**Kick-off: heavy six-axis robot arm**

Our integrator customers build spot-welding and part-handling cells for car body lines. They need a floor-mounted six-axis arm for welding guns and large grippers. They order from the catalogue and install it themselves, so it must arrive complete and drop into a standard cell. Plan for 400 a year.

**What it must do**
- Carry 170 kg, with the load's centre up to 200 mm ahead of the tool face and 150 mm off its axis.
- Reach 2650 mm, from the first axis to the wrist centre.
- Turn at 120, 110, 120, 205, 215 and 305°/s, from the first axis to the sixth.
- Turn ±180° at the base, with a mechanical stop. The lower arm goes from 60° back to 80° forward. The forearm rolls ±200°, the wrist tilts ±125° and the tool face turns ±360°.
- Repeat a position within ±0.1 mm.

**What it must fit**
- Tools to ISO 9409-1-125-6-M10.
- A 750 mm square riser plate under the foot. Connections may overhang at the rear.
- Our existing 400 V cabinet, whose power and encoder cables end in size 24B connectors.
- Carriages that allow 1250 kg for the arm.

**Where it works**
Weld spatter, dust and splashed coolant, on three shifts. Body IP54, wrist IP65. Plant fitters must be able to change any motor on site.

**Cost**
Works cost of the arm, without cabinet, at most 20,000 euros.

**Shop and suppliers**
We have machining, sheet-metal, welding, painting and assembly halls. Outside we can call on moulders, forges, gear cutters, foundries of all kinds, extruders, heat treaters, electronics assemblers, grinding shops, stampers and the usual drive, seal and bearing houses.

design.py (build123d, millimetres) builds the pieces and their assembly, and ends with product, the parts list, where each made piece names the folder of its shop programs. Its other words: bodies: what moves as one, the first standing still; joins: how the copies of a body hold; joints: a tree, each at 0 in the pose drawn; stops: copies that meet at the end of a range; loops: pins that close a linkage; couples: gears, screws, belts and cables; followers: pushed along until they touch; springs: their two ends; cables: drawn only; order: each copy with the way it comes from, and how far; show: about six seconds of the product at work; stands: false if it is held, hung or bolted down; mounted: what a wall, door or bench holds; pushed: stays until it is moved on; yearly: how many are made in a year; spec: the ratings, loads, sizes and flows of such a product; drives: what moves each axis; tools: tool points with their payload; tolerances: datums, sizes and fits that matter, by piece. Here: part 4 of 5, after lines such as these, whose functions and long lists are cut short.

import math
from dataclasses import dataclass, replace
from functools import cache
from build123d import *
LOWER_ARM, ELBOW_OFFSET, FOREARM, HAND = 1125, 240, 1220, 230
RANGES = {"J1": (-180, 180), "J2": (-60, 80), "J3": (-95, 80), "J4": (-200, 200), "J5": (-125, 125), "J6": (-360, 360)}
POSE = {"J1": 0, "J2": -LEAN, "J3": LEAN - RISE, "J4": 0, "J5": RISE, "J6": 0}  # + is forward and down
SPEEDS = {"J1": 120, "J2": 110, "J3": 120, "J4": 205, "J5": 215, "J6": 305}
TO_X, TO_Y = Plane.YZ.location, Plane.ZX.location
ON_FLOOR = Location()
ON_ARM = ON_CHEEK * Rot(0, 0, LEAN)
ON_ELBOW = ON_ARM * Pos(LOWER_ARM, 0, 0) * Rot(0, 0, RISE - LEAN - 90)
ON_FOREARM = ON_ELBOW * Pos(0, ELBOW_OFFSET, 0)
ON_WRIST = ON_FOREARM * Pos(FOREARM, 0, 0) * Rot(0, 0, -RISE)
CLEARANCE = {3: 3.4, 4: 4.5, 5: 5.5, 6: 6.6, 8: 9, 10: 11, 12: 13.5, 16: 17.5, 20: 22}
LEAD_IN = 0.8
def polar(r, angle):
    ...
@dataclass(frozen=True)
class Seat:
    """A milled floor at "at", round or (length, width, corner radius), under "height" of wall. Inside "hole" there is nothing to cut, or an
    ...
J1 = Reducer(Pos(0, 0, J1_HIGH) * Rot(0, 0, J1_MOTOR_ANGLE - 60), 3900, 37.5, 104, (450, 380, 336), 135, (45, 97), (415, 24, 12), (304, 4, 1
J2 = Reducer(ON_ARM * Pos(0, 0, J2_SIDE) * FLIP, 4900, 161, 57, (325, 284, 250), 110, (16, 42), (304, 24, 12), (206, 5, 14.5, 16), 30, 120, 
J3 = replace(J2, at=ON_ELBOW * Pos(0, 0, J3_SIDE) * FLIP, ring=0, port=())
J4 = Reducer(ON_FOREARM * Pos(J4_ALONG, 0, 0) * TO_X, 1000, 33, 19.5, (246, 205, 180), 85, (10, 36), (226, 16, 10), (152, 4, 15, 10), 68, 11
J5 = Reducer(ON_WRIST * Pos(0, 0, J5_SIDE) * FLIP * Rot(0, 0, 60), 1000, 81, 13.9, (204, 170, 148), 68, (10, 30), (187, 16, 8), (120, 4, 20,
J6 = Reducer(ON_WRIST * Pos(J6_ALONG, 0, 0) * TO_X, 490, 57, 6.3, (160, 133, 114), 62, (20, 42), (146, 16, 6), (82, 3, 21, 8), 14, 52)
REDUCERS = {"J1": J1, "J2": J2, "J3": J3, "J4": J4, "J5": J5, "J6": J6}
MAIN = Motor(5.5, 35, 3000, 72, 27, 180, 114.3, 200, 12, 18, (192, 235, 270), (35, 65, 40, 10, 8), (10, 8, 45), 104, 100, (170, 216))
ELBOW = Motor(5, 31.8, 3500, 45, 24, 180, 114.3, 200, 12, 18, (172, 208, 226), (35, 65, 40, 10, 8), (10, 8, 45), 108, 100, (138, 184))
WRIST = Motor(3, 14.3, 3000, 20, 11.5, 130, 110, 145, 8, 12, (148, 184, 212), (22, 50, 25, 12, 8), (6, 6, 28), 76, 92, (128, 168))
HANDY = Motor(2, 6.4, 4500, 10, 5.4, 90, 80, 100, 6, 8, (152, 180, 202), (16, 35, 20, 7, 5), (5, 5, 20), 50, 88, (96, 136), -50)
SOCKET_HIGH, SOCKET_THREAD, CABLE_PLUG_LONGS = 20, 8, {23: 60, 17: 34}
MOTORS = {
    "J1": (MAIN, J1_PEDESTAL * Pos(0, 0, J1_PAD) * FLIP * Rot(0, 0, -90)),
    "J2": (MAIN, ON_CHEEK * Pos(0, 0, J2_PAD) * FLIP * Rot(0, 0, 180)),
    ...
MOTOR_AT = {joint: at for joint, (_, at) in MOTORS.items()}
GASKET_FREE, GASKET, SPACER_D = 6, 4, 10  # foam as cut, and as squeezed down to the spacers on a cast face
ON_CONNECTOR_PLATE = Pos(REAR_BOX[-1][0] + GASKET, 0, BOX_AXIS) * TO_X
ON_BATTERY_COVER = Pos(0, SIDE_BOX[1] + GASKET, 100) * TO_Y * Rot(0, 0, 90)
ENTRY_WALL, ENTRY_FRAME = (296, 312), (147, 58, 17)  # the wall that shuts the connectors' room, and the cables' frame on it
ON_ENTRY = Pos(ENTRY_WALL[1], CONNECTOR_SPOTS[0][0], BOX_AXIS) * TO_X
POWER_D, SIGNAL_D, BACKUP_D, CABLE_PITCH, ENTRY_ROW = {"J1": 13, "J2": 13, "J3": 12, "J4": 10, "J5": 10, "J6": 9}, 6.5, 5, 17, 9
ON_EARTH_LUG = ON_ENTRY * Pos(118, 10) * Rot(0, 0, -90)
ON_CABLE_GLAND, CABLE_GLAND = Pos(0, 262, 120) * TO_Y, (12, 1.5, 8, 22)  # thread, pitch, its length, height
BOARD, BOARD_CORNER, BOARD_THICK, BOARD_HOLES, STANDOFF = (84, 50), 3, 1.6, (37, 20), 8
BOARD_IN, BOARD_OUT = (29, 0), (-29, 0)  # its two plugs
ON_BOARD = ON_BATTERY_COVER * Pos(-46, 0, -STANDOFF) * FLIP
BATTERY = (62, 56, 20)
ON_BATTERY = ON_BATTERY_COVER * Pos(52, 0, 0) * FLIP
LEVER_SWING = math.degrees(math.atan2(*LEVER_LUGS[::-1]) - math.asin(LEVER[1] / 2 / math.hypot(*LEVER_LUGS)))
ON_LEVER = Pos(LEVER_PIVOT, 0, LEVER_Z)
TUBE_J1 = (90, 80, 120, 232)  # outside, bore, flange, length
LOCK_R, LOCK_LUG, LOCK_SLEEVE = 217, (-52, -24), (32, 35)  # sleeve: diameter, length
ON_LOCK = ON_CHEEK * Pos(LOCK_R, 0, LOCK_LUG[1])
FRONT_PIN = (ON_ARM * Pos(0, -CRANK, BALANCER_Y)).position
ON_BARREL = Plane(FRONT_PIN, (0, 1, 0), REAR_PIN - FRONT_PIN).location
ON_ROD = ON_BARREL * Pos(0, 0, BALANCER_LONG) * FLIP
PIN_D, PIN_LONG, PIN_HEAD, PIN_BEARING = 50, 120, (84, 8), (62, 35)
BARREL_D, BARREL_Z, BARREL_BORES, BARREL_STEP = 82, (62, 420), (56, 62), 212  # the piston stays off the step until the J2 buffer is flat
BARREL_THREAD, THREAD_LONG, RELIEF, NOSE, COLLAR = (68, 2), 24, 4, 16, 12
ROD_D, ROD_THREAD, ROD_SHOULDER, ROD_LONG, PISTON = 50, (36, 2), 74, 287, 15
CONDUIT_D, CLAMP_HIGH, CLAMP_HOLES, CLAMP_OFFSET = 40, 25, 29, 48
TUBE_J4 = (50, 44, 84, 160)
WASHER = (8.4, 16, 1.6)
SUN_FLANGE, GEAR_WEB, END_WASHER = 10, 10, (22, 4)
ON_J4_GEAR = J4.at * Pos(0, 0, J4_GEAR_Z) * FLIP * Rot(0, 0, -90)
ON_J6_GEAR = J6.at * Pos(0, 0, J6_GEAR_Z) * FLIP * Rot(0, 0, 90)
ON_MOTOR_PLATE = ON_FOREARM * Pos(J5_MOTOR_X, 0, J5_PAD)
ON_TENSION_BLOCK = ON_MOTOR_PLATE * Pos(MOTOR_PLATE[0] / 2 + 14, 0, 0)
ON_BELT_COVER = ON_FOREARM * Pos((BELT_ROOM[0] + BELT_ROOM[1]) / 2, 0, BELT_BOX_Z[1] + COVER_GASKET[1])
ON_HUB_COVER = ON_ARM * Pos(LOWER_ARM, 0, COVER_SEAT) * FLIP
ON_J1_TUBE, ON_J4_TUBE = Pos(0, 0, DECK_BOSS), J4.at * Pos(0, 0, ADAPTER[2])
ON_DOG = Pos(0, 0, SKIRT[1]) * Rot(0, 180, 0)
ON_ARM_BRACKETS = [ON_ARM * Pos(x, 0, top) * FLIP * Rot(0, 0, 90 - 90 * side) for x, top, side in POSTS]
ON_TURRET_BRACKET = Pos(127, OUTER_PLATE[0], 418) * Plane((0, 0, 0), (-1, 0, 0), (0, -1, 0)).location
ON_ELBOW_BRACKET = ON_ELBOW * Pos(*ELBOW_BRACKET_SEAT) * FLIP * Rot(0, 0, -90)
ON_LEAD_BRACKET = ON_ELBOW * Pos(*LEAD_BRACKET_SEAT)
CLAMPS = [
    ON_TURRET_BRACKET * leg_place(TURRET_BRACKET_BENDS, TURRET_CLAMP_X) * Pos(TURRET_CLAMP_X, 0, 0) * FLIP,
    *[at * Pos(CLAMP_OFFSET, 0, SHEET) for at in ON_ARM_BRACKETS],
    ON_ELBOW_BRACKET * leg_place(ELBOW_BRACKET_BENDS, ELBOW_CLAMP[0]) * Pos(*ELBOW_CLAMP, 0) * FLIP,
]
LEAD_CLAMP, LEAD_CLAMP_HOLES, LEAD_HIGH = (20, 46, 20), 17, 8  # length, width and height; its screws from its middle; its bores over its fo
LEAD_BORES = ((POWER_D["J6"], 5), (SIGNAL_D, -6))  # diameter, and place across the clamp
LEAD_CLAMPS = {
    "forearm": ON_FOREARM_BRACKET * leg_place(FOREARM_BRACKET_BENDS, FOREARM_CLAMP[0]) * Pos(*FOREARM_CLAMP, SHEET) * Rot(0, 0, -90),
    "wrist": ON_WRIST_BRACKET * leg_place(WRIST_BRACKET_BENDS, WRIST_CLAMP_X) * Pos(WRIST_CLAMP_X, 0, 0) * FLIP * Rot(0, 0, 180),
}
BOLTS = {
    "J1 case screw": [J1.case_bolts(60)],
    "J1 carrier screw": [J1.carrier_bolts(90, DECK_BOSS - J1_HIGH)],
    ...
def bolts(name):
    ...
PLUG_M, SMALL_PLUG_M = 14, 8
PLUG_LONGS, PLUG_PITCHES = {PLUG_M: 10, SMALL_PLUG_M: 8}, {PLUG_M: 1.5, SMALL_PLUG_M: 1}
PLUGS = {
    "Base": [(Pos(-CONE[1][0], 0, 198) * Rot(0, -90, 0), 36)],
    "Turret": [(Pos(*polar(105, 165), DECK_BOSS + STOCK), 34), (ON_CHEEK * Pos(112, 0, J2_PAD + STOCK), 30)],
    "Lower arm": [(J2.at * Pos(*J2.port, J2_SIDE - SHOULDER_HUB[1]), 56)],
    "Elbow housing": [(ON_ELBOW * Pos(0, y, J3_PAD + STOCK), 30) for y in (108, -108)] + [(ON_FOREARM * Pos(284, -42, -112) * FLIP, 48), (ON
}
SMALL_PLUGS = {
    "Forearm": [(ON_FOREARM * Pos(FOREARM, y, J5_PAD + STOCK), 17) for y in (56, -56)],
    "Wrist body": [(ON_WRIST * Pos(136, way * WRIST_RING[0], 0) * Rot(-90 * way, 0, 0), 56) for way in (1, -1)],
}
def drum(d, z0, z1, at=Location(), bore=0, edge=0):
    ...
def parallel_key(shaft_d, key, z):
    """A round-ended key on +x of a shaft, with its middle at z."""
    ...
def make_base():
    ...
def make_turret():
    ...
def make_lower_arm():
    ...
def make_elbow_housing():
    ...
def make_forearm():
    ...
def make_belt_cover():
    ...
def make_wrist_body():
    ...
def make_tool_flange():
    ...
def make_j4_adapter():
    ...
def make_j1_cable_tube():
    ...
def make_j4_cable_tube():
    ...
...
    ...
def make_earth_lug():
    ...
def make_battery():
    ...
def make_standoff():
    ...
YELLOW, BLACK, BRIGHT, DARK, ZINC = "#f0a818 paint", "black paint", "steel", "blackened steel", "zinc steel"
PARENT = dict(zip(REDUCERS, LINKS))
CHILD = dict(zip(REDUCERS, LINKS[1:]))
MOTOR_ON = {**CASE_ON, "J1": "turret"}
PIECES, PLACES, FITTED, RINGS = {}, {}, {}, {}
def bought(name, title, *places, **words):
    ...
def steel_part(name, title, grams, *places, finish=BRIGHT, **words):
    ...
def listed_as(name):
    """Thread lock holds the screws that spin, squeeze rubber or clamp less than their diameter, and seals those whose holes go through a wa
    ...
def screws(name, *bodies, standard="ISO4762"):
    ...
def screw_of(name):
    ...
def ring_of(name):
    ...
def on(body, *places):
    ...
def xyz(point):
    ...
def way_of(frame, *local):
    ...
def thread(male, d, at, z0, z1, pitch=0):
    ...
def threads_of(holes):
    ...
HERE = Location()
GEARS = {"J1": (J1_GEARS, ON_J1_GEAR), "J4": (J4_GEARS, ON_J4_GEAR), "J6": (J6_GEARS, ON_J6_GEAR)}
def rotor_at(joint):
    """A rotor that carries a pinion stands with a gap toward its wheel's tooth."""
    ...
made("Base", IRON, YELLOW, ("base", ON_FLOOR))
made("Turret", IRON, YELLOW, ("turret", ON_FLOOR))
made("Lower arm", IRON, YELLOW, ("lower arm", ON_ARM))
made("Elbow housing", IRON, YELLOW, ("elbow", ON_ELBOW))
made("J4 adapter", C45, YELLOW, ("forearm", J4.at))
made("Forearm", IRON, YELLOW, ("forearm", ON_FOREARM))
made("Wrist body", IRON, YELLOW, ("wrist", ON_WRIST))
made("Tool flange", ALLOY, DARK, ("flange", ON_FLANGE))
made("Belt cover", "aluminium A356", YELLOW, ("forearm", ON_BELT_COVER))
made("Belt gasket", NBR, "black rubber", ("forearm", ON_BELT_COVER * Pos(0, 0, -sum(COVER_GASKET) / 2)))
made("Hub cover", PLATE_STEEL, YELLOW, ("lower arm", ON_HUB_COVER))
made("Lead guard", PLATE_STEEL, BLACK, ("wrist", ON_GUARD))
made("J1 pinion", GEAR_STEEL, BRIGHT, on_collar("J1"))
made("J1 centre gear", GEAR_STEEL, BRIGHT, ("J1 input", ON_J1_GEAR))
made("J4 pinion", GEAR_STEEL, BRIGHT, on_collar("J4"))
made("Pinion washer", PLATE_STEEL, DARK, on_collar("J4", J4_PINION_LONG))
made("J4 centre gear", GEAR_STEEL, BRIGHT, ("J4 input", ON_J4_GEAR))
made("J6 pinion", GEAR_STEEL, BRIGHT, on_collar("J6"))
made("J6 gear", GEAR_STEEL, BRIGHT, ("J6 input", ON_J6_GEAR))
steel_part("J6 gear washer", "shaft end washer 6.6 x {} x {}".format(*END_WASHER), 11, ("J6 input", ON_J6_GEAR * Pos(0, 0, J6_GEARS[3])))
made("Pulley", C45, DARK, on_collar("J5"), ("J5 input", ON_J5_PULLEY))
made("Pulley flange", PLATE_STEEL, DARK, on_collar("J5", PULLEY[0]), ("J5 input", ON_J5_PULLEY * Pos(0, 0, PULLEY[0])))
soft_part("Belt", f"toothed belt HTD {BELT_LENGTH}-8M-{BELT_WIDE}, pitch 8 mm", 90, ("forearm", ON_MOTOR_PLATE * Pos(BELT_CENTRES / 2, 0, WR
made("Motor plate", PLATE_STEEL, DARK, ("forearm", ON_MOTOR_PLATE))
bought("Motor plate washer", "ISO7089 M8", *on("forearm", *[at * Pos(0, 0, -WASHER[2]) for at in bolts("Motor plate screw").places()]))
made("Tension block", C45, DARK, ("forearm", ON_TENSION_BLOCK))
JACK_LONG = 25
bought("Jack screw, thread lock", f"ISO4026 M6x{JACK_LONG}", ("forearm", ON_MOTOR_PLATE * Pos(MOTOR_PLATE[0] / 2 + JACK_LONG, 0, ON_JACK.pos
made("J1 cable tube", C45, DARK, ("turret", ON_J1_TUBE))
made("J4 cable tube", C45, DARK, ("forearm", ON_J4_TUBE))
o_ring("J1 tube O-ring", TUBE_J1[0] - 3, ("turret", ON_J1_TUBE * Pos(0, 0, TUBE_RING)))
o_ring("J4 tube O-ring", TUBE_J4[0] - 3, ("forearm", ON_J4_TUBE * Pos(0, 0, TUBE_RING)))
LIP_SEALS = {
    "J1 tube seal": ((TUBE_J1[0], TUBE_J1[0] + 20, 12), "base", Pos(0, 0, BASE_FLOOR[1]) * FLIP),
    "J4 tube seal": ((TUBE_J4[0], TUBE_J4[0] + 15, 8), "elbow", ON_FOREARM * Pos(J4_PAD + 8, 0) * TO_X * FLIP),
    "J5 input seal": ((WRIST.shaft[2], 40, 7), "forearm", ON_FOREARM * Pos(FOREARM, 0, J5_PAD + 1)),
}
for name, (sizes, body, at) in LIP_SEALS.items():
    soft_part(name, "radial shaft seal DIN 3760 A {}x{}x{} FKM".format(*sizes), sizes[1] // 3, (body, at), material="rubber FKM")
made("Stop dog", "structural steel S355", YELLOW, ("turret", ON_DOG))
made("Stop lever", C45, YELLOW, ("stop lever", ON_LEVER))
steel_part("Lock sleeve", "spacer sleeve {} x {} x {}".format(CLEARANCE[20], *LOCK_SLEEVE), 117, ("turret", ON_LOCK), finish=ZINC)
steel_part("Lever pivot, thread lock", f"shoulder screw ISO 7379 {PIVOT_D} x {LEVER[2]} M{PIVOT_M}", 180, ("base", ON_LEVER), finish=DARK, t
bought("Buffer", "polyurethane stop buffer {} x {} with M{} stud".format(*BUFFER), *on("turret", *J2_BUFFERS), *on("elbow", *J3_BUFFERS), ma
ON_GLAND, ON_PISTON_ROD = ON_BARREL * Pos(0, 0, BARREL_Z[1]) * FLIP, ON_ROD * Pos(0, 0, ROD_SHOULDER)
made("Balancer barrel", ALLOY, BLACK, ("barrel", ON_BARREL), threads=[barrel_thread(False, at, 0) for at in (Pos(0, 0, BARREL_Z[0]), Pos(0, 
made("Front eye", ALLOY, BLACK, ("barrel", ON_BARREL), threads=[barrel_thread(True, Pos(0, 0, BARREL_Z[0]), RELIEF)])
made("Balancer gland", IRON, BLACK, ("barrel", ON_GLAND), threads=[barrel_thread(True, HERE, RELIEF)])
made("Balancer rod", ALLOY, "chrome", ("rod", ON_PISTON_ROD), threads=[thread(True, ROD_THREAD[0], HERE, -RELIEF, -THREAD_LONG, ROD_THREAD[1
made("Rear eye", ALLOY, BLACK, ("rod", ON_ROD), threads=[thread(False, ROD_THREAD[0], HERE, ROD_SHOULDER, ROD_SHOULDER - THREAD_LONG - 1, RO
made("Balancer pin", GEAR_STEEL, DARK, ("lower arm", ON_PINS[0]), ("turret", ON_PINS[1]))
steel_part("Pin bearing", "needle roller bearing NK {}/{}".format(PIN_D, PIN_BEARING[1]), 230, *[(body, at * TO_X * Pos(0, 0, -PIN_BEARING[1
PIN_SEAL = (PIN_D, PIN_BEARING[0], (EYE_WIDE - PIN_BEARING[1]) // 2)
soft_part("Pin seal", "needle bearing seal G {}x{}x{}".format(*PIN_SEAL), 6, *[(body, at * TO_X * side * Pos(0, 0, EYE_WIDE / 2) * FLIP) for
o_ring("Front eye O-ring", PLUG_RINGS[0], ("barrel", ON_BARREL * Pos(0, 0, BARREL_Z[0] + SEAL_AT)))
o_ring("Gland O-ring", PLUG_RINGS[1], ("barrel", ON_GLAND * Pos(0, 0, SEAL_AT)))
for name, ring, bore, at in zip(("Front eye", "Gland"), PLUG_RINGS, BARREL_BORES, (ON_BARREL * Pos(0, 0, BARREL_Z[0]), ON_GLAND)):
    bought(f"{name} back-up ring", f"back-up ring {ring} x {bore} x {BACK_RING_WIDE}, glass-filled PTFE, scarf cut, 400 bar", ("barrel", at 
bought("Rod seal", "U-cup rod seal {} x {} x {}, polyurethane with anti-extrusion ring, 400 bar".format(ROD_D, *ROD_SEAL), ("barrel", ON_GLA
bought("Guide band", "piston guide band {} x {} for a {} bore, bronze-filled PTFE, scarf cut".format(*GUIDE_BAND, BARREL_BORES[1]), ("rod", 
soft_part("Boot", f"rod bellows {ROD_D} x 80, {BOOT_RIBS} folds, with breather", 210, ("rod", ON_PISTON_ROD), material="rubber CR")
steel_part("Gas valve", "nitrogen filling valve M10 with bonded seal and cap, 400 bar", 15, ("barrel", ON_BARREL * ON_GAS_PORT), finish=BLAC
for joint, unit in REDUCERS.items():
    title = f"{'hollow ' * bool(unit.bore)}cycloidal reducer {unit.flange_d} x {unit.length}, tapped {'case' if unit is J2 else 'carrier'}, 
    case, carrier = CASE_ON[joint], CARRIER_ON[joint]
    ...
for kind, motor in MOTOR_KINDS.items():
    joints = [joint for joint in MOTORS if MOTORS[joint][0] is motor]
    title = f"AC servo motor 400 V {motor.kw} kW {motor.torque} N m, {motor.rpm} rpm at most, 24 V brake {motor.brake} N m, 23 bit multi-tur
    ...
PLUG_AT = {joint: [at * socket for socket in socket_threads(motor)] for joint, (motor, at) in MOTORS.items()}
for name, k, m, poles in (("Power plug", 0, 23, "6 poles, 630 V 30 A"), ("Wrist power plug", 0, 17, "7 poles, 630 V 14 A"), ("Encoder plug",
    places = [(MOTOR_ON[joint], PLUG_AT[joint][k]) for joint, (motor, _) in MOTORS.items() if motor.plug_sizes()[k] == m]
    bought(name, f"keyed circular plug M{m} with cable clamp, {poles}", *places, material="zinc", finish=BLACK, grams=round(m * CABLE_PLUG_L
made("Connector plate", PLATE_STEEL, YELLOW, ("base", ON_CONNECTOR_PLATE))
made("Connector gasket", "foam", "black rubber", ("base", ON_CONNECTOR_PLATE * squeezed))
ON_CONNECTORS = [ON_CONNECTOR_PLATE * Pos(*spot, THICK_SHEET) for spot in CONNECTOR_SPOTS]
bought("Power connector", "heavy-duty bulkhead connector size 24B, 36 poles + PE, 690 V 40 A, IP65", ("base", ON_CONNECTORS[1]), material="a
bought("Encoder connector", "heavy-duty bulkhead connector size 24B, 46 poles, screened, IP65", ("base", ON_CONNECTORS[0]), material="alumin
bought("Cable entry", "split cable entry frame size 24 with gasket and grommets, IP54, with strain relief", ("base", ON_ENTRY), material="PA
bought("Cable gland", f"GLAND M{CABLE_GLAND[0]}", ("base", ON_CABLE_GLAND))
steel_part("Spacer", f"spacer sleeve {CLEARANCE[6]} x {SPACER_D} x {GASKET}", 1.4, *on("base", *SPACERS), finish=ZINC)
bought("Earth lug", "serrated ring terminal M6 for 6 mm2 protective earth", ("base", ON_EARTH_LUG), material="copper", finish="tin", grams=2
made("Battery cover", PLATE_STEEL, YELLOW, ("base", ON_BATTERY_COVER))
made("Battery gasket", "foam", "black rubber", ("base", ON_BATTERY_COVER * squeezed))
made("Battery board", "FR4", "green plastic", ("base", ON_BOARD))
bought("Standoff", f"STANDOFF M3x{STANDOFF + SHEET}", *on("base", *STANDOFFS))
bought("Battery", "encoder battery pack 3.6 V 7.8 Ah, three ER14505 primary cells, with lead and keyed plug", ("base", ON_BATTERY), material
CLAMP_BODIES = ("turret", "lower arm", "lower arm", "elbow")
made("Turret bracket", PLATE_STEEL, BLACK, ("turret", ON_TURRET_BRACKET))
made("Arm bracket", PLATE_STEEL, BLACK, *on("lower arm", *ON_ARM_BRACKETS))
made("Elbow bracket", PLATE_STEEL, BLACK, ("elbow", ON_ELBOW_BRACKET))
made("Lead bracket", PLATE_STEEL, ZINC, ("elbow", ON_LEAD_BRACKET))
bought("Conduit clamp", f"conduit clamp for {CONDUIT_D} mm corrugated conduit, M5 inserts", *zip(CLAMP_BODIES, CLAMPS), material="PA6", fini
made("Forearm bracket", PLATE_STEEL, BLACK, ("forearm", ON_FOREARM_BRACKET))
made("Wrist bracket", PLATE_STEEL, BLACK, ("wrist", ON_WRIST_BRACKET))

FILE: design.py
bought("Lead clamp", f"split twin cable clamp for {POWER_D['J6']} and {SIGNAL_D} mm, rubber lined, M5 inserts", *LEAD_CLAMPS.items(), material="PA6", finish="black plastic", grams=22, threads=threads_of(lead_clamp_holes()))

# Grease plugs: their threads taper, and are drawn straight
PLUG_BODIES = {"Base": "base", "Turret": "turret", "Lower arm": "lower arm", "Elbow housing": "elbow", "Forearm": "forearm", "Wrist body": "wrist"}
for name, table, m in (("Grease plug", PLUGS, PLUG_M), ("Wrist grease plug", SMALL_PLUGS, SMALL_PLUG_M)):
    places = [(PLUG_BODIES[piece], at) for piece, spots in table.items() for at, _ in spots]
    steel_part(name, f"taper plug DIN 906 M{m} x {PLUG_PITCHES[m]}, coated with sealant", m * m * PLUG_LONGS[m] / 200, *places, finish=DARK, threads=[thread(True, m, HERE, 0, -PLUG_LONGS[m], PLUG_PITCHES[m])])

# Screws, by the body that they ride on
for body, names in {
    "base": ("J1 case", "Connector plate", "Connector", "Entry", "Earth", "Battery cover", "Board", "Battery"),
    "turret": ("J1 carrier", "J1 tube", "J1 motor", "Dog", "Lock", "J2 case", "J2 motor", "Turret bracket"),
    "lower arm": ("J2 carrier", "J3 carrier", "Hub cover", "Arm bracket"),
    "elbow": ("J3 case", "J3 motor", "J4 case", "J4 motor", "Elbow bracket", "Lead bracket"),
    "forearm": ("J4 carrier", "J4 tube", "J5 case", "J5 motor", "Motor plate", "Tension block", "Belt cover", "Forearm bracket"),
    "wrist": ("J5 carrier", "Guard", "J6 case", "J6 motor"),
    "flange": ("Flange",),
    **{f"{joint} input": (f"{joint} gear",) for joint in GEARS},
    **{f"{joint} rotor": (f"{joint} pinion",) for joint in GEARS},
    **{f"{joint} rotor": (f"{joint} input",) for joint in ("J2", "J3")},
}.items():
    for name in names:
        screws(f"{name} screw", body, body)
screws("Forearm screw", "forearm", standard="ISO10642")
screws("Pulley screw", "J5 rotor", "J5 input")
screws("Pin screw", "lower arm", "turret")
screws("Clamp screw", *CLAMP_BODIES)
screws("Lead clamp screw", *LEAD_CLAMPS)


# ---------------------------------------------------------------- Harness
def via(body, frame, *points):
    """Points of a cable's way on one body: each a place and a heading in the frame."""
    return [(body, (frame * Pos(*place)).position, way_of(frame, *heading).normalized()) for place, heading in points]


def through_clamp(k, way=1):
    return via(CLAMP_BODIES[k], CLAMPS[k], ((0, 0, CLAMP_HIGH), (way, 0, 0)))


def strand(route, offset):
    """The way of one cable of a bundle: beside the bundle's middle, and without twist."""
    side, last, points = Vector(offset), route[0][2], []
    for body, place, heading in route:
        middle = last + heading
        side, last = side - middle * (2 * side.dot(middle) / middle.dot(middle)), heading
        points.append((body, place + side, heading))
    return points


def cable(d, route, finish="black rubber"):
    return {"d": d, "finish": finish, "through": [[body, xyz(place), xyz(heading)] for body, place, heading in route]}


LOW_RING, HIGH_RING = via("lower arm", ON_FLOOR, ((-277, -450, 624), (0.28, 0, 1))), via("lower arm", ON_FLOOR, ((264, -420, 1653), (0.5, 0.2, 1)))
CONDUIT = [
    *through_clamp(0),
    *via("turret", ON_FLOOR, ((-80, -341, 414), (-1, -0.15, -0.15)), ((-205, -415, 394), (-1, -0.6, 0)), ((-288, -452, 500), (-0.05, 0, 1))),
    *LOW_RING,
    *through_clamp(1, -1),
    *via("lower arm", ON_ARM, ((590, 4, -452), (1, 0, -0.08))),
    *through_clamp(2),
    *HIGH_RING,
    *via("elbow", ON_FLOOR, ((290, -360, 1882), (-0.25, 0.5, 1))),
    *through_clamp(3, -1),
]
ON_WEAR_RINGS = [Plane(place, z_dir=heading).location for _, place, heading in LOW_RING + HIGH_RING]
bought("Wear ring", f"two-part wear ring for {CONDUIT_D} mm conduit", *on("lower arm", *ON_WEAR_RINGS), material="PA6", finish="black plastic", grams=50)
IN_BASE = via("base", ON_FLOOR, ((180, -12, 94), (-1, 0, -0.2)), ((105, -10, 86), (-1, 0, 0)), ((0, -8, 185), (0, 0, 1)))
IN_J1 = via("turret", ON_FLOOR, ((0, -8, 400), (0, 0, 1)))
OVER_DECK = via("turret", ON_FLOOR, ((-4, -68, 456), (0, -1, 0)), ((24, -175, 430), (0.35, -1, -0.1)), ((52, -276, 424), (0, -1, 0)))
IN_J4 = [*via("elbow", ON_ELBOW, ((200, ELBOW_OFFSET, 0), (1, 0, 0))), *via("forearm", ON_FOREARM, ((420, 0, 0), (1, 0, 0)))]


def through_lead_clamp(body, k, way=1):
    return via(body, LEAD_CLAMPS[body], *[((end * LEAD_CLAMP[0] / 2, LEAD_BORES[k][1], LEAD_HIGH), (way, 0, 0)) for end in (-way, way)])


def over_j5(k):
    """A J6 lead from clamp to clamp: straight out of the forearm, then half a circle onto the J5 axis. The wrist's swing only twists it."""
    start, end = through_lead_clamp("forearm", k, -1), through_lead_clamp("wrist", k)
    (_, foot, out), (_, head, _) = start[-1], end[0]
    foot += out * (head - foot).dot(out)
    arch, r = Plane((foot + head) / 2, foot - head, (foot - head).cross(out)).location, (foot - head).length / 2
    return [*start, *via("forearm", arch, *[(polar(r, angle), polar(1, angle + 90)) for angle in range(0, 180, 45)]), *end]


# Each motor's power cable and encoder cable: their places in the bundle, and their ways from the bundle to the plugs
BUNDLE = {"J1": (polar(27, -14), polar(29, -46)), "J2": (polar(27, 18), polar(29, 50)), **{joint: (polar(8.5, 45 + 90 * k), polar(14.3, 90 * k)) for k, joint in enumerate(("J3", "J4", "J5", "J6"))}}
BRANCHES = {
    "J1": (via("turret", ON_FLOOR, ((-70, 60, 470), (-1, 1, 0.2)), ((-105, 200, 540), (0, 1, 0.7)), ((-60, 290, 640), (1, 0.2, 0.7))),
           via("turret", ON_FLOOR, ((-76, 40, 456), (-1, 1, 0.2)), ((-122, 200, 550), (0, 1, 0.9)), ((-60, 292, 686), (1, 0.2, 0.7)))),
    "J2": (via("turret", ON_FLOOR, ((-58, 66, 454), (-1, 0.7, -0.1)), ((-140, 130, 450), (-1, 1, 0.3))),
           via("turret", ON_FLOOR, ((-50, 40, 430), (-1, 0.7, -0.2)), ((-140, 160, 425), (-0.7, 1, 0.3)))),
    "J3": (via("elbow", ON_ELBOW, ((158, 280, -70), (0, -1, 0.8)), ((135, 150, 20), (-0.3, -1, 0.3))),
           via("elbow", ON_ELBOW, ((168, 275, -70), (0, -1, 0.8)), ((150, 150, 30), (-0.3, -1, 0.7)))),
    "J4": (via("elbow", ON_ELBOW, ((140, 324, 0), (-0.1, 0, 1)), ((116, 332, 138), (-0.1, 0, 1))),
           via("elbow", ON_ELBOW, ((124, 322, 0), (-0.3, 0, 1)), ((78, 322, 150), (-0.2, 0, 1)))),
    "J5": (via("forearm", ON_FOREARM, ((680, 8, 2), (1, 0, 0)), ((760, 38, 0), (1, 0.8, 0)), ((834, 77, -2), (1, 0, 0))),
           via("forearm", ON_FOREARM, ((680, 5, -9), (1, 0, 0)), ((765, 30, -22), (1, 0.6, -0.3)), ((844, 67, -42), (1, 0, 0)))),
    "J6": ([*via("forearm", ON_FOREARM, ((680, -8, 2), (1, 0, 0)), ((780, 22, 32), (1, 0.6, 0.2)), ((900, 72, 36), (1, 0, 0)), ((984, 72, 36), (1, 0, 0)), ((1022, 54, 31), (1, -0.9, -0.65))), *over_j5(0),
            *via("wrist", ON_WRIST, ((17, -21, -90), (1, -1, 0)), ((40, -44, -90), (1, -1, 0)), ((62, -65, -60), (0, 0, 1)), ((62, -65, -33), (0, 0, 1)), ((32, -65, -3), (-1, 0, 0)))],
           [*via("forearm", ON_FOREARM, ((680, -5, -9), (1, 0, 0)), ((780, 26, 22), (1, 0.6, 0.2)), ((900, 73, 26), (1, 0, 0)), ((992, 73, 26), (1, 0, 0)), ((1024, 61, 23), (1, -0.7, -0.5))), *over_j5(1),
            *via("wrist", ON_WRIST, ((26, -18, -90), (1, -0.9, 0)), ((45, -35, -90), (1, -1, 0)), ((64, -55, -60), (0, 0, 1)), ((64, -55, -22), (0, 0, 1)), ((36, -55, 6), (-1, 0, 0)), ((12, -59, 6), (-1, -0.2, 0)))]),
}
WRIST_CORES = {"J5": ((0, 8, 2), (0, 5, -9)), "J6": ((0, -8, 2), (0, -5, -9))}


def through_entry(k, row, way=-1):
    """Straight through the frame and the wall behind it."""
    return via("base", ON_ENTRY, *[((*entry_spot(k, row), z), (0, 0, way)) for z in (ENTRY_FRAME[2], ENTRY_WALL[0] - ENTRY_WALL[1])[::-way]])


def motor_cable(joint, k):
    """From its connector on the base to its plug on the motor: k is 0 for power and brake, 1 for the encoder."""
    axis = list(MOTORS).index(joint)
    route = via("base", ON_CONNECTORS[1 - k], ((entry_spot(axis, 0)[0], 0, -20), (0, 0, -1))) + through_entry(axis, 2 * k - 1)
    trunk = IN_BASE + IN_J1 if joint in ("J1", "J2") else IN_BASE + IN_J1 + OVER_DECK + CONDUIT + via("elbow", ON_ELBOW, ((152, 320, -140), (0, -0.15, 1)))
    route += strand(trunk, (0, *BUNDLE[joint][k]))
    if joint in WRIST_CORES:
        core = WRIST_CORES[joint][k]
        route += via("elbow", ON_ELBOW, ((132 + core[2], 275 + core[1], -60), (-0.1, -0.6, 1))) + strand(IN_J4, way_of(ON_FOREARM, *core))
    route += BRANCHES[joint][k] + via(MOTOR_ON[joint], PLUG_AT[joint][k], ((0, 0, CABLE_PLUG_LONGS[MOTORS[joint][0].plug_sizes()[k]]), (0, 0, -1)))
    return cable(SIGNAL_D if k else POWER_D[joint], route)


BACKUP_LEAD = [
    *via("base", ON_BOARD, ((*BOARD_OUT, BOARD_THICK), (0, 0, 1))),
    *via("base", ON_FLOOR, ((-48, 294, 78), (1, 0, 0)), ((40, 296, 80), (1, 0, 0.3)), ((62, 298, 108), (0, 0, 1)), ((30, 306, 130), (-1, 0, 0))),  # slack to lift the cover off
    *via("base", ON_CABLE_GLAND, ((0, 0, CABLE_GLAND[3]), (0, 0, -1)), ((0, 0, -30), (0, 0, -1))),
    *via("base", ON_FLOOR, ((120, 100, 124), (1, -0.7, 0))),
    *through_entry(len(MOTORS), 1, 1),
    *via("base", ON_CONNECTORS[0], ((46, 11, -20), (0, 0, 1))),
]
EARTH_WIRE = [*via("base", ON_CONNECTORS[1], ((51, 0, -20), (0, 0, -1))), *via("base", ON_EARTH_LUG, ((58, -6, 36), (0, 0.4, -1)), ((20, 0, 2.5), (-1, 0, 0)))]
CABLES = [
    cable(CONDUIT_D, CONDUIT, "black plastic"),  # a hollow corrugated conduit round the eight cables of J3 to J6
    *[motor_cable(joint, k) for joint in MOTORS for k in (0, 1)],
    cable(3, via("base", ON_BATTERY, ((-20, 0, BATTERY[2]), (0, 0, 1)), ((-36, 0, BATTERY[2] + 16), (-1, 0, 0))) + via("base", ON_BOARD, ((*BOARD_IN, BOARD_THICK), (0, 0, -1)))),
    cable(BACKUP_D, BACKUP_LEAD),
    cable(5, EARTH_WIRE, "green plastic"),
]


# ---------------------------------------------------------------- Motion
def copies(name, shape):
    return [at * shape for _, at in PLACES[name]]


def all_of(*names):
    return [f"{name}-{k}" for name in names for k in range(1, len(PLACES[name]) + 1)]


def of_motor(joint, part):
    kind, copy = FITTED[joint]
    return f"{kind} {part}-{copy}"


def hinge(name, parent, child, at, axis=(0, 0, 1), **words):
    return {"name": name, "type": "hinge", "on": parent, "moves": child, "at": xyz(at.position), "axis": xyz(way_of(at, *axis)), **words}


ROD_IN, ROD_OUT = ROD_END - ROD_LONG - PISTON - BARREL_STEP, BARREL_Z[1] - THREAD_LONG - NOSE - ROD_END + ROD_LONG
JOINTS = [
    *[hinge(joint, PARENT[joint], CHILD[joint], unit.at, range=[end - POSE[joint] for end in RANGES[joint]]) for joint, unit in REDUCERS.items()],
    *[hinge(f"{joint} rotor", MOTOR_ON[joint], f"{joint} rotor", MOTOR_AT[joint]) for joint in MOTORS],
    *[hinge(f"{joint} input", MOTOR_ON[joint], f"{joint} input", SUN_AT[joint]) for joint in SUN_AT],
    hinge("balancer swing", "lower arm", "barrel", ON_BARREL, (1, 0, 0)),
    {**hinge("balancer stroke", "barrel", "rod", ON_BARREL, range=[-round(ROD_IN, 2), round(ROD_OUT, 2)]), "type": "slide"},
    hinge("stop lever", "base", "stop lever", ON_LEVER, range=[-round(LEVER_SWING, 1), round(LEVER_SWING, 1)]),
]


def facing(a, b):
    return round(way_of(a, 0, 0, 1).dot(way_of(b, 0, 0, 1)))


def stage(joint):
    return GEARS[joint][0][2] / GEARS[joint][0][1] if joint in GEARS else 1


COUPLES = [
    *[{"follows": f"{joint} input", "drive": joint, "ratio": REDUCERS[joint].ratio, "between": [f"{joint} sun shaft-1", f"{joint} crankshaft-1"], "unit": True} for joint in SUN_AT],
    {"follows": "J2 rotor", "drive": "J2", "ratio": J2.ratio, "between": ["J2 input gear-1", "J2 crankshaft-1"], "unit": True},
    {"follows": "J3 rotor", "drive": "J3", "ratio": -J3.ratio, "between": ["J3 input gear-1", "J3 crankshaft-1"], "unit": True},
    *[{"follows": f"{joint} rotor", "drive": f"{joint} input", "ratio": -stage(joint) * facing(MOTOR_AT[joint], SUN_AT[joint]), "between": [f"{joint} pinion-1", f"{joint} {wheel}-1"]}
      for joint, wheel in (("J1", "centre gear"), ("J4", "centre gear"), ("J6", "gear"))],
    {"follows": "J5 rotor", "drive": "J5 input", "between": ["Pulley-1", "Pulley-2"], "belt": "Belt-1"},
]
EFFICIENCY, OVERLOAD, REDUCER_PEAK = 0.8, 3, 2.5


def drive(joint):
    """What motor and gearing give, within what the reducer bears."""
    unit = REDUCERS[joint]
    torque = MOTORS[joint][0].torque * unit.ratio * stage(joint) * EFFICIENCY
    return {"joint": joint, "by": [of_motor(joint, "stator"), of_motor(joint, "rotor")], "rated": int(min(torque, unit.torque)), "peak": int(min(OVERLOAD * torque, REDUCER_PEAK * unit.torque)), "speed": SPEEDS[joint], "brake": True}


def go(seconds, *angles):
    return {"move": {joint: angle - POSE[joint] for joint, angle in zip(POSE, angles)}, "seconds": seconds}


SHOW = [go(1.3, -70, 40, 15, 0, 35, 0), go(0.7, -70, 15, 0, 0, 75, 0), go(2.2, 115, 5, -15, 90, 60, 180), go(0.9, 115, 45, 5, 0, 40, 90), go(1.5, *POSE.values())]


def bores(cuts):
    """The seats that locate a reducer, a motor or a seal are held to H8."""
    return {"general": "ISO 2768-mK", "features": [{"at": xyz((cut.at * Pos(0, 0, cut.height / 2)).position), "d": cut.size, "size": "H8"} for cut in cuts if isinstance(cut, Seat) and cut.fit and cut.height > LEAD_IN]}


# ---------------------------------------------------------------- Order of assembly
def put(names, frame, travel, way=1):
    """Copies that come along the frame's z: from above, or with way -1 from below."""
    return {"put": names if isinstance(names, list) else [names], "from": xyz(way_of(frame, 0, 0, way)), "travel": travel}


def first(*names):
    return {"put": list(names)}


def stretch(*names):
    return {"put": list(names), "in_place": "opened"}


def group(name, *steps):
    return {"group": name, "steps": list(steps)}

def fasten(name, k=0, travel=0):
    count, screw = len(BOLTS[name][k].spots), BOLTS[name][k]
    return put(all_of(listed_as(name))[k * count : (k + 1) * count], screw.at, travel or screw.length + 2 * screw.m)


def reducer_parts(joint):
    names = ("reducer case", "reducer carrier", "main bearing", "cycloid disc", "crankshaft", "output seal", *(("sun shaft", "input bearing") if joint in SUN_AT else ()))
    return all_of(*[f"{joint} {name}" for name in names])


def reducer_steps(joint):
    steps = [first(*reducer_parts(joint)), stretch(f"{joint} case O-ring-1")]
    if joint in SUN_KEYS:
        steps.append(put(f"{joint} input key-1", SUN_AT[joint] * TO_X, 10))
    return steps


def motor_steps(joint):
    kind, copy = FITTED[joint]
    parts = [of_motor(joint, part) for part in ("housing", "stator", "rotor", "brake", "encoder board", "code disc", "seal")]
    steps = [first(*parts, f"{kind} bearing-{2 * copy - 1}", f"{kind} bearing-{2 * copy}"), put(of_motor(joint, "key"), rotor_at(joint) * TO_X, 12)]
    return steps if joint == "J5" else [*steps, put(of_motor(joint, "O-ring"), MOTOR_AT[joint], 80)]


def motor_group(joint, gear, *washer):
    on_shaft = [put(name, MOTOR_AT[joint], 70) for name in (f"{joint} {gear}-1", *washer)]
    return group(f"{joint} motor", *motor_steps(joint), *on_shaft, fasten(f"{joint} {gear.split()[0]} screw"))


def path(name, frame, *moves):
    return {"put": [name], "path": [xyz(way_of(frame, *move)) for move in moves]}


def one_by_one(name, travel, *numbers):
    return [put(f"{name}-{k}", at, travel) for k, (_, at) in enumerate(PLACES[name], 1) if k in numbers or not numbers]


def bracket_steps(k, bracket, at, screw, n=0):
    return [group(f"clamp {k + 1}", first(bracket), put(f"Conduit clamp-{k + 1}", CLAMPS[k], 20), fasten("Clamp screw", k)), put(f"@clamp {k + 1}", at, 40), fasten(screw, n)]


def lead_clamp_steps(k, bracket, fastening):
    name, (_, at), (_, clamp) = f"lead clamp {k + 1}", PLACES[bracket][0], PLACES["Lead clamp"][k]
    return [group(name, first(f"{bracket}-1"), put(f"Lead clamp-{k + 1}", clamp, 20), fasten("Lead clamp screw", k)), put(f"@{name}", at, 100), fastening]


ORDER = [
    first("Base-1"),
    put("J1 tube seal-1", ON_FLOOR, 80),
    put("Stop lever-1", ON_LEVER, 40),
    put("Lever pivot, thread lock-1", ON_LEVER, 60),
    group("J1 reducer", *reducer_steps("J1"), put("J1 carrier O-ring-1", J1.at, 30), put("J1 centre gear-1", J1.at, 20), fasten("J1 gear screw")),
    put("@J1 reducer", J1.at, 90),
    fasten("J1 case screw"),
    group("turret", first("Turret-1"), put("Stop dog-1", ON_DOG, 20), fasten("Dog screw"), *one_by_one("Buffer", 20, 1, 2), put("Lock sleeve-1", ON_LOCK, 40), fasten("Lock screw")),
    put("@turret", J1.at, 120),
    fasten("J1 carrier screw"),
    *one_by_one("Grease plug", 200, 2),
    group("J1 tube", first("J1 cable tube-1"), stretch("J1 tube O-ring-1")),
    put("@J1 tube", ON_J1_TUBE, TUBE_J1[3] + 10),
    fasten("J1 tube screw"),
    motor_group("J1", "pinion"),
    put("@J1 motor", MOTOR_AT["J1"], 170, -1),
    fasten("J1 motor screw"),
    group("J2 reducer", *reducer_steps("J2"), put("J2 carrier O-ring-1", J2.at, 10)),
    group("lower arm", first("Lower arm-1"), put("@J2 reducer", J2.at, 120, -1), fasten("J2 carrier screw")),
    put("@lower arm", J2.at, 260),
    fasten("J2 case screw"),
    motor_group("J2", "input gear"),
    put("@J2 motor", MOTOR_AT["J2"], 120, -1),
    fasten("J2 motor screw"),
    group("J3 reducer", *reducer_steps("J3")),
    group("elbow", first("Elbow housing-1"), put("@J3 reducer", J3.at, 100), fasten("J3 case screw"), *one_by_one("Buffer", 20, 3, 4)),
    put("@elbow", J3.at, 60, -1),
    fasten("J3 carrier screw"),
    put("Hub cover-1", ON_HUB_COVER, 140),
    fasten("Hub cover screw"),
    motor_group("J3", "input gear"),
    put("@J3 motor", MOTOR_AT["J3"], 300, -1),
    fasten("J3 motor screw"),
    path("J4 tube seal-1", ON_FOREARM, (-30, 0, 0), (0, 0, 250)),
    group("J4 reducer", *reducer_steps("J4"), put("J4 centre gear-1", ON_J4_GEAR, 20), fasten("J4 gear screw")),
    put("@J4 reducer", J4.at, 100),
    fasten("J4 case screw"),
    put("J4 carrier O-ring-1", J4.at, 10),
    put("J4 adapter-1", J4.at, 20),
    fasten("J4 carrier screw"),
    group("J4 tube", first("J4 cable tube-1"), stretch("J4 tube O-ring-1")),
    put("@J4 tube", J4.at, TUBE_J4[3] + 20),
    fasten("J4 tube screw"),
    motor_group("J4", "pinion", "Pinion washer-1"),
    path("@J4 motor", ON_FOREARM, (-70, 0, 0), (0, 0, 200)),
    fasten("J4 motor screw"),
    put("Forearm-1", J4.at, 30),
    *[path(name, J4.at, (0, 0, 40), (2 * x, 2 * y, 0)) for name, (x, y) in zip(all_of("Forearm screw"), bolts("Forearm screw").spots)],
    group("J5 reducer", *reducer_steps("J5")[:2]),
    put("@J5 reducer", J5.at, 120),
    fasten("J5 case screw"),
    put("J5 input seal-1", J5.at, 60, -1),
    reducer_steps("J5")[2],
    put("Motor plate-1", ON_MOTOR_PLATE, 50),
    put(all_of("Motor plate washer"), ON_MOTOR_PLATE, 40),
    fasten("Motor plate screw"),
    group("J5 motor", *motor_steps("J5"), *one_by_one("Wrist power plug", 15, 2), *one_by_one("Encoder plug", 15, 5)),
    path("@J5 motor", ON_FOREARM, (0, 0, -22), (4, 0, 0), (0, 0, -260)),
    fasten("J5 motor screw"),
    group("tensioner", first("Tension block-1"), put("Jack screw, thread lock-1", ON_TENSION_BLOCK * ON_JACK, 30)),
    put("@tensioner", ON_MOTOR_PLATE, 50),
    put(all_of("Pulley"), ON_MOTOR_PLATE, 50),
    put("Belt-1", ON_MOTOR_PLATE, 40),
    fasten("Tension block screw"),
    put(all_of("Pulley flange"), ON_MOTOR_PLATE, 20),
    fasten("Pulley screw"),
    fasten("Pulley screw", 1),
    *one_by_one("Wrist grease plug", 50, 1, 2),
    put("Belt gasket-1", ON_BELT_COVER, 40),
    put("Belt cover-1", ON_BELT_COVER, 40),
    fasten("Belt cover screw"),
    put("Wrist body-1", J5.at, 30),
    fasten("J5 carrier screw"),
    put("Lead guard-1", J5.at, 120),
    fasten("Guard screw"),
    group("J6 reducer", *reducer_steps("J6"), put("J6 gear-1", ON_J6_GEAR, 25), put("J6 gear washer-1", ON_J6_GEAR, 10), fasten("J6 gear screw")),
    put("@J6 reducer", J6.at, 70),
    fasten("J6 case screw"),
    put("Tool flange-1", J6.at, 20),
    fasten("Flange screw"),
    motor_group("J6", "pinion"),
    path("@J6 motor", ON_WRIST, (-64, 0, 0), (0, 0, -150)),
    fasten("J6 motor screw", travel=HANDY.lengths[2] + 10),
    *one_by_one("Wrist grease plug", 20, 3, 4),
    group("plunger", first("Balancer gland-1"), stretch("Gland back-up ring-1"), stretch("Gland O-ring-1"), stretch("Rod seal-1"), put("Balancer rod-1", ON_GLAND, 340), stretch("Guide band-1"), put("Boot-1", ON_PISTON_ROD, 280, -1),
          put("Rear eye-1", ON_ROD, 30, -1), put("Pin bearing-2", ON_ROD * TO_X, 50), put("Pin seal-3", ON_ROD * TO_X, 10), put("Pin seal-4", ON_ROD * TO_X, 10, -1)),
    group("front eye", first("Front eye-1"), stretch("Front eye back-up ring-1"), stretch("Front eye O-ring-1"), put("Pin bearing-1", ON_BARREL * TO_X, 50), put("Pin seal-1", ON_BARREL * TO_X, 10), put("Pin seal-2", ON_BARREL * TO_X, 10, -1)),
    group("balancer", first("Balancer barrel-1"), put("@front eye", ON_BARREL, 50, -1), put("@plunger", ON_BARREL, 70), *one_by_one("Gas valve", 15)),
    {**path("@balancer", ON_BARREL * Rot(-14, 0, 0), (0, 0, 300)), "turn": {"at": xyz(FRONT_PIN), "axis": [0, -1, 0], "angle": 14}},
    *one_by_one("Balancer pin", PIN_LONG + 10),
    fasten("Pin screw"),
    fasten("Pin screw", 1),
    *one_by_one("Grease plug", 20, 1, *range(3, 9)),
    *bracket_steps(0, "Turret bracket-1", ON_TURRET_BRACKET, "Turret bracket screw"),
    *bracket_steps(1, "Arm bracket-1", ON_ARM_BRACKETS[0], "Arm bracket screw"),
    *bracket_steps(2, "Arm bracket-2", ON_ARM_BRACKETS[1], "Arm bracket screw", 1),
    *bracket_steps(3, "Elbow bracket-1", ON_ELBOW_BRACKET, "Elbow bracket screw"),
    put("Lead bracket-1", ON_LEAD_BRACKET, 20),
    fasten("Lead bracket screw"),
    *one_by_one("Wear ring", 60),
    *one_by_one("Power plug", 15),
    *one_by_one("Wrist power plug", 15, 1, 3),
    *one_by_one("Encoder plug", 15, 1, 2, 3, 4, 6),
    *lead_clamp_steps(0, "Forearm bracket", fasten("Forearm bracket screw")),
    *lead_clamp_steps(1, "Wrist bracket", fasten("Guard screw", 1)),
    put("Cable gland-1", ON_CABLE_GLAND, 90),
    put(["Cable entry-1", "Earth lug-1"], ON_ENTRY, 170),
    fasten("Entry screw", travel=170),
    fasten("Earth screw", travel=170),
    group("connector plate", first("Connector plate-1"), put(["Power connector-1", "Encoder connector-1"], ON_CONNECTOR_PLATE, 30), fasten("Connector screw"), fasten("Connector screw", 1)),
    put("Connector gasket-1", ON_CONNECTOR_PLATE, 10),
    put(all_of("Spacer")[:8], ON_CONNECTOR_PLATE, 10),
    put("@connector plate", ON_CONNECTOR_PLATE, 30),
    fasten("Connector plate screw"),
    group("battery cover", first("Battery cover-1"), put(all_of("Standoff"), ON_BATTERY_COVER, 15), put("Battery board-1", ON_BOARD, 10), fasten("Board screw"), put("Battery-1", ON_BATTERY, 10), fasten("Battery screw")),
    put("Battery gasket-1", ON_BATTERY_COVER, 10),
    put(all_of("Spacer")[8:], ON_BATTERY_COVER, 10),
    put("@battery cover", ON_BATTERY_COVER, 40),
    fasten("Battery cover screw"),
]

if __name__ == "__main__":
    assembly = Compound(children=[
        *copies("Base", make_base()),  # Base
        *copies("Turret", make_turret()),  # Turret
        *copies("Lower arm", make_lower_arm()),  # Lower arm
        *copies("Elbow housing", make_elbow_housing()),  # Elbow housing
        *copies("J4 adapter", make_j4_adapter()),  # J4 adapter
        *copies("Forearm", make_forearm()),  # Forearm
        *copies("Wrist body", make_wrist_body()),  # Wrist body
        *copies("Tool flange", make_tool_flange()),  # Tool flange
        *copies("Belt cover", make_belt_cover()),  # Belt cover
        *copies("Belt gasket", make_belt_gasket()),  # Belt gasket
        *copies("Hub cover", make_hub_cover()),  # Hub cover
        *copies("Lead guard", make_lead_guard()),  # Lead guard
        *copies("J1 pinion", make_j1_pinion()),  # J1 pinion
        *copies("J1 centre gear", make_j1_centre_gear()),  # J1 centre gear
        *copies("J4 pinion", make_j4_pinion()),  # J4 pinion
        *copies("Pinion washer", make_pinion_washer()),  # Pinion washer
        *copies("J4 centre gear", make_j4_centre_gear()),  # J4 centre gear
        *copies("J6 pinion", make_j6_pinion()),  # J6 pinion
        *copies("J6 gear", make_j6_gear()),  # J6 gear
        *copies("J6 gear washer", drum(END_WASHER[0], 0, END_WASHER[1], bore=CLEARANCE[6])),  # J6 gear washer
        *copies("Pulley", make_pulley()),  # Pulley
        *copies("Pulley flange", make_pulley_flange()),  # Pulley flange
        *copies("Belt", make_belt()),  # Belt
        *copies("Motor plate", make_motor_plate()),  # Motor plate
        *copies("Motor plate washer", drum(WASHER[1], 0, WASHER[2], bore=WASHER[0])),  # Motor plate washer
        *copies("Tension block", make_tension_block()),  # Tension block
        *copies("Jack screw, thread lock", make_set_screw(6, JACK_LONG)),  # Jack screw, thread lock
        *copies("J1 cable tube", make_j1_cable_tube()),  # J1 cable tube
        *copies("J4 cable tube", make_j4_cable_tube()),  # J4 cable tube
        *copies("J1 tube O-ring", ring_of("J1 tube O-ring")),  # J1 tube O-ring
        *copies("J4 tube O-ring", ring_of("J4 tube O-ring")),  # J4 tube O-ring
        *copies("J1 tube seal", make_lip_seal(*LIP_SEALS["J1 tube seal"][0])),  # J1 tube seal
        *copies("J4 tube seal", make_lip_seal(*LIP_SEALS["J4 tube seal"][0])),  # J4 tube seal
        *copies("J5 input seal", make_lip_seal(*LIP_SEALS["J5 input seal"][0])),  # J5 input seal
        *copies("Stop dog", make_stop_dog()),  # Stop dog
        *copies("Stop lever", make_stop_lever()),  # Stop lever
        *copies("Lock sleeve", drum(LOCK_SLEEVE[0], 0, LOCK_SLEEVE[1], bore=CLEARANCE[20])),  # Lock sleeve
        *copies("Lever pivot, thread lock", make_shoulder_screw()),  # Lever pivot, thread lock
        *copies("Buffer", make_buffer()),  # Buffer
        *copies("Balancer barrel", make_balancer_barrel()),  # Balancer barrel
        *copies("Front eye", make_front_eye()),  # Front eye
        *copies("Balancer gland", make_balancer_gland()),  # Balancer gland
        *copies("Balancer rod", make_balancer_rod()),  # Balancer rod
        *copies("Rear eye", make_rear_eye()),  # Rear eye
        *copies("Balancer pin", make_balancer_pin()),  # Balancer pin
        *copies("Pin bearing", drum(PIN_BEARING[0], 0, PIN_BEARING[1], bore=PIN_D)),  # Pin bearing
        *copies("Pin seal", shaft_seal(*PIN_SEAL[:2], 0, PIN_SEAL[2])),  # Pin seal
        *copies("Front eye O-ring", ring_of("Front eye O-ring")),  # Front eye O-ring
        *copies("Gland O-ring", ring_of("Gland O-ring")),  # Gland O-ring
        *copies("Front eye back-up ring", make_back_ring(BARREL_BORES[0])),  # Front eye back-up ring
        *copies("Gland back-up ring", make_back_ring(BARREL_BORES[1])),  # Gland back-up ring
        *copies("Rod seal", make_rod_seal()),  # Rod seal
        *copies("Guide band", make_guide_band()),  # Guide band
        *copies("Boot", make_boot()),  # Boot
        *copies("Gas valve", make_gas_valve()),  # Gas valve
        *copies("J1 reducer case", make_reducer_case("J1")),  # J1 reducer case
        *copies("J1 reducer carrier", make_reducer_carrier("J1")),  # J1 reducer carrier
        *copies("J1 main bearing", main_bearing(J1)),  # J1 main bearing
        *copies("J1 cycloid disc", make_cycloid_disc("J1")),  # J1 cycloid disc
        *copies("J1 crankshaft", make_crankshaft("J1")),  # J1 crankshaft
        *copies("J1 output seal", output_seal(J1)),  # J1 output seal
        *copies("J1 sun shaft", make_sun_shaft("J1")),  # J1 sun shaft
        *copies("J1 input bearing", input_bearing("J1")),  # J1 input bearing
        *copies("J1 case O-ring", ring_of("J1 case O-ring")),  # J1 case O-ring
        *copies("J1 carrier O-ring", ring_of("J1 carrier O-ring")),  # J1 carrier O-ring
        *copies("J2 reducer case", make_reducer_case("J2")),  # J2 reducer case
        *copies("J2 reducer carrier", make_reducer_carrier("J2")),  # J2 reducer carrier
        *copies("J2 main bearing", main_bearing(J2)),  # J2 main bearing
        *copies("J2 cycloid disc", make_cycloid_disc("J2")),  # J2 cycloid disc
        *copies("J2 crankshaft", make_crankshaft("J2")),  # J2 crankshaft
        *copies("J2 output seal", output_seal(J2)),  # J2 output seal
        *copies("J2 input gear", make_input_gear("J2")),  # J2 input gear
        *copies("J2 case O-ring", ring_of("J2 case O-ring")),  # J2 case O-ring
        *copies("J2 carrier O-ring", ring_of("J2 carrier O-ring")),  # J2 carrier O-ring
        *copies("J3 reducer case", make_reducer_case("J3")),  # J3 reducer case
        *copies("J3 reducer carrier", make_reducer_carrier("J3")),  # J3 reducer carrier
        *copies("J3 main bearing", main_bearing(J3)),  # J3 main bearing
        *copies("J3 cycloid disc", make_cycloid_disc("J3")),  # J3 cycloid disc
        *copies("J3 crankshaft", make_crankshaft("J3")),  # J3 crankshaft
        *copies("J3 output seal", output_seal(J3)),  # J3 output seal
        *copies("J3 input gear", make_input_gear("J3")),  # J3 input gear
        *copies("J3 case O-ring", ring_of("J3 case O-ring")),  # J3 case O-ring
        *copies("J4 reducer case", make_reducer_case("J4")),  # J4 reducer case
        *copies("J4 reducer carrier", make_reducer_carrier("J4")),  # J4 reducer carrier
        *copies("J4 main bearing", main_bearing(J4)),  # J4 main bearing
        *copies("J4 cycloid disc", make_cycloid_disc("J4")),  # J4 cycloid disc
        *copies("J4 crankshaft", make_crankshaft("J4")),  # J4 crankshaft
        *copies("J4 output seal", output_seal(J4)),  # J4 output seal
        *copies("J4 sun shaft", make_sun_shaft("J4")),  # J4 sun shaft
        *copies("J4 input bearing", input_bearing("J4")),  # J4 input bearing
        *copies("J4 case O-ring", ring_of("J4 case O-ring")),  # J4 case O-ring
        *copies("J4 carrier O-ring", ring_of("J4 carrier O-ring")),  # J4 carrier O-ring
        *copies("J5 reducer case", make_reducer_case("J5")),  # J5 reducer case
        *copies("J5 reducer carrier", make_reducer_carrier("J5")),  # J5 reducer carrier
        *copies("J5 main bearing", main_bearing(J5)),  # J5 main bearing
        *copies("J5 cycloid disc", make_cycloid_disc("J5")),  # J5 cycloid disc
        *copies("J5 crankshaft", make_crankshaft("J5")),  # J5 crankshaft
        *copies("J5 output seal", output_seal(J5)),  # J5 output seal
        *copies("J5 sun shaft", make_sun_shaft("J5")),  # J5 sun shaft
        *copies("J5 input bearing", input_bearing("J5")),  # J5 input bearing
        *copies("J5 case O-ring", ring_of("J5 case O-ring")),  # J5 case O-ring
        *copies("J5 input key", parallel_key(*SUN_KEYS["J5"])),  # J5 input key
        *copies("J6 reducer case", make_reducer_case("J6")),  # J6 reducer case
        *copies("J6 reducer carrier", make_reducer_carrier("J6")),  # J6 reducer carrier
        *copies("J6 main bearing", main_bearing(J6)),  # J6 main bearing
        *copies("J6 cycloid disc", make_cycloid_disc("J6")),  # J6 cycloid disc
        *copies("J6 crankshaft", make_crankshaft("J6")),  # J6 crankshaft
        *copies("J6 output seal", output_seal(J6)),  # J6 output seal
        *copies("J6 sun shaft", make_sun_shaft("J6")),  # J6 sun shaft
        *copies("J6 input bearing", input_bearing("J6")),  # J6 input bearing
        *copies("J6 case O-ring", ring_of("J6 case O-ring")),  # J6 case O-ring
        *copies("J6 input key", parallel_key(*SUN_KEYS["J6"])),  # J6 input key
        *copies("Main motor housing", make_motor_housing(MAIN)),  # Main motor housing
        *copies("Main motor stator", make_motor_stator(MAIN)),  # Main motor stator
        *copies("Main motor rotor", make_motor_rotor(MAIN)),  # Main motor rotor
        *copies("Main motor bearing", motor_bearing(MAIN)),  # Main motor bearing
        *copies("Main motor brake", make_motor_brake(MAIN)),  # Main motor brake
        *copies("Main motor encoder board", make_encoder_board()),  # Main motor encoder board
        *copies("Main motor code disc", make_code_disc()),  # Main motor code disc
        *copies("Main motor seal", motor_seal(MAIN)),  # Main motor seal
        *copies("Main motor key", make_motor_key(MAIN)),  # Main motor key
        *copies("Main motor O-ring", ring_of("Main motor O-ring")),  # Main motor O-ring
        *copies("Elbow motor housing", make_motor_housing(ELBOW)),  # Elbow motor housing
        *copies("Elbow motor stator", make_motor_stator(ELBOW)),  # Elbow motor stator
        *copies("Elbow motor rotor", make_motor_rotor(ELBOW)),  # Elbow motor rotor
        *copies("Elbow motor bearing", motor_bearing(ELBOW)),  # Elbow motor bearing
        *copies("Elbow motor brake", make_motor_brake(ELBOW)),  # Elbow motor brake
        *copies("Elbow motor encoder board", make_encoder_board()),  # Elbow motor encoder board
        *copies("Elbow motor code disc", make_code_disc()),  # Elbow motor code disc
        *copies("Elbow motor seal", motor_seal(ELBOW)),  # Elbow motor seal
        *copies("Elbow motor key", make_motor_key(ELBOW)),  # Elbow motor key
        *copies("Elbow motor O-ring", ring_of("Elbow motor O-ring")),  # Elbow motor O-ring
        *copies("Wrist motor housing", make_motor_housing(WRIST)),  # Wrist motor housing
        *copies("Wrist motor stator", make_motor_stator(WRIST)),  # Wrist motor stator
        *copies("Wrist motor rotor", make_motor_rotor(WRIST)),  # Wrist motor rotor
        *copies("Wrist motor bearing", motor_bearing(WRIST)),  # Wrist motor bearing
        *copies("Wrist motor brake", make_motor_brake(WRIST)),  # Wrist motor brake
        *copies("Wrist motor encoder board", make_encoder_board()),  # Wrist motor encoder board
        *copies("Wrist motor code disc", make_code_disc()),  # Wrist motor code disc
        *copies("Wrist motor seal", motor_seal(WRIST)),  # Wrist motor seal
        *copies("Wrist motor key", make_motor_key(WRIST)),  # Wrist motor key
        *copies("Wrist motor O-ring", ring_of("Wrist motor O-ring")),  # Wrist motor O-ring
        *copies("Flange motor housing", make_motor_housing(HANDY)),  # Flange motor housing
        *copies("Flange motor stator", make_motor_stator(HANDY)),  # Flange motor stator
        *copies("Flange motor rotor", make_motor_rotor(HANDY)),  # Flange motor rotor
        *copies("Flange motor bearing", motor_bearing(HANDY)),  # Flange motor bearing
        *copies("Flange motor brake", make_motor_brake(HANDY)),  # Flange motor brake
        *copies("Flange motor encoder board", make_encoder_board()),  # Flange motor encoder board

        *copies("Flange motor code disc", make_code_disc()),  # Flange motor code disc
        *copies("Flange motor seal", motor_seal(HANDY)),  # Flange motor seal
        *copies("Flange motor key", make_motor_key(HANDY)),  # Flange motor key
        *copies("Flange motor O-ring", ring_of("Flange motor O-ring")),  # Flange motor O-ring
        *copies("Power plug", make_cable_plug(23)),  # Power plug
        *copies("Wrist power plug", make_cable_plug(17)),  # Wrist power plug
        *copies("Encoder plug", make_cable_plug(17)),  # Encoder plug
        *copies("Connector plate", make_connector_plate()),  # Connector plate
        *copies("Connector gasket", make_connector_gasket()),  # Connector gasket
        *copies("Power connector", make_connector()),  # Power connector
        *copies("Encoder connector", make_connector()),  # Encoder connector
        *copies("Cable entry", make_cable_entry()),  # Cable entry
        *copies("Cable gland", make_cable_gland()),  # Cable gland
        *copies("Spacer", drum(SPACER_D, 0, GASKET, bore=CLEARANCE[6])),  # Spacer
        *copies("Earth lug", make_earth_lug()),  # Earth lug
        *copies("Battery cover", make_battery_cover()),  # Battery cover
        *copies("Battery gasket", make_battery_gasket()),  # Battery gasket
        *copies("Battery board", make_battery_board()),  # Battery board
        *copies("Standoff", make_standoff()),  # Standoff
        *copies("Battery", make_battery()),  # Battery
        *copies("Turret bracket", make_turret_bracket()),  # Turret bracket
        *copies("Arm bracket", make_arm_bracket()),  # Arm bracket
        *copies("Elbow bracket", make_elbow_bracket()),  # Elbow bracket
        *copies("Lead bracket", make_lead_bracket()),  # Lead bracket
        *copies("Conduit clamp", make_conduit_clamp()),  # Conduit clamp
        *copies("Forearm bracket", make_forearm_bracket()),  # Forearm bracket
        *copies("Wrist bracket", make_wrist_bracket()),  # Wrist bracket
        *copies("Lead clamp", make_lead_clamp()),  # Lead clamp
        *copies("Grease plug", make_set_screw(PLUG_M, PLUG_LONGS[PLUG_M])),  # Grease plug
        *copies("Wrist grease plug", make_set_screw(SMALL_PLUG_M, PLUG_LONGS[SMALL_PLUG_M])),  # Wrist grease plug
        *copies("J1 case screw", screw_of("J1 case screw")),  # J1 case screw
        *copies("Connector plate screw", screw_of("Connector plate screw")),  # Connector plate screw
        *copies("Connector screw, thread lock", screw_of("Connector screw")),  # Connector screw, thread lock
        *copies("Entry screw", screw_of("Entry screw")),  # Entry screw
        *copies("Earth screw", screw_of("Earth screw")),  # Earth screw
        *copies("Battery cover screw", screw_of("Battery cover screw")),  # Battery cover screw
        *copies("Board screw, thread lock", screw_of("Board screw")),  # Board screw, thread lock
        *copies("Battery screw, thread lock", screw_of("Battery screw")),  # Battery screw, thread lock
        *copies("J1 carrier screw", screw_of("J1 carrier screw")),  # J1 carrier screw
        *copies("J1 tube screw", screw_of("J1 tube screw")),  # J1 tube screw
        *copies("J1 motor screw", screw_of("J1 motor screw")),  # J1 motor screw
        *copies("Dog screw", screw_of("Dog screw")),  # Dog screw
        *copies("Lock screw", screw_of("Lock screw")),  # Lock screw
        *copies("J2 case screw", screw_of("J2 case screw")),  # J2 case screw
        *copies("J2 motor screw", screw_of("J2 motor screw")),  # J2 motor screw
        *copies("Turret bracket screw, thread lock", screw_of("Turret bracket screw")),  # Turret bracket screw, thread lock
        *copies("J2 carrier screw", screw_of("J2 carrier screw")),  # J2 carrier screw
        *copies("J3 carrier screw", screw_of("J3 carrier screw")),  # J3 carrier screw
        *copies("Hub cover screw, thread lock", screw_of("Hub cover screw")),  # Hub cover screw, thread lock
        *copies("Arm bracket screw, thread lock", screw_of("Arm bracket screw")),  # Arm bracket screw, thread lock
        *copies("J3 case screw", screw_of("J3 case screw")),  # J3 case screw
        *copies("J3 motor screw", screw_of("J3 motor screw")),  # J3 motor screw
        *copies("J4 case screw", screw_of("J4 case screw")),  # J4 case screw
        *copies("J4 motor screw", screw_of("J4 motor screw")),  # J4 motor screw
        *copies("Elbow bracket screw, thread lock", screw_of("Elbow bracket screw")),  # Elbow bracket screw, thread lock
        *copies("Lead bracket screw, thread lock", screw_of("Lead bracket screw")),  # Lead bracket screw, thread lock
        *copies("J4 carrier screw, thread lock", screw_of("J4 carrier screw")),  # J4 carrier screw, thread lock
        *copies("J4 tube screw, thread lock", screw_of("J4 tube screw")),  # J4 tube screw, thread lock
        *copies("J5 case screw", screw_of("J5 case screw")),  # J5 case screw
        *copies("J5 motor screw, thread lock", screw_of("J5 motor screw")),  # J5 motor screw, thread lock
        *copies("Motor plate screw, thread lock", screw_of("Motor plate screw")),  # Motor plate screw, thread lock
        *copies("Tension block screw", screw_of("Tension block screw")),  # Tension block screw
        *copies("Belt cover screw", screw_of("Belt cover screw")),  # Belt cover screw
        *copies("Forearm bracket screw, thread lock", screw_of("Forearm bracket screw")),  # Forearm bracket screw, thread lock
        *copies("J5 carrier screw", screw_of("J5 carrier screw")),  # J5 carrier screw
        *copies("Guard screw, thread lock", screw_of("Guard screw")),  # Guard screw, thread lock
        *copies("J6 case screw", screw_of("J6 case screw")),  # J6 case screw
        *copies("J6 motor screw", screw_of("J6 motor screw")),  # J6 motor screw
        *copies("Flange screw", screw_of("Flange screw")),  # Flange screw
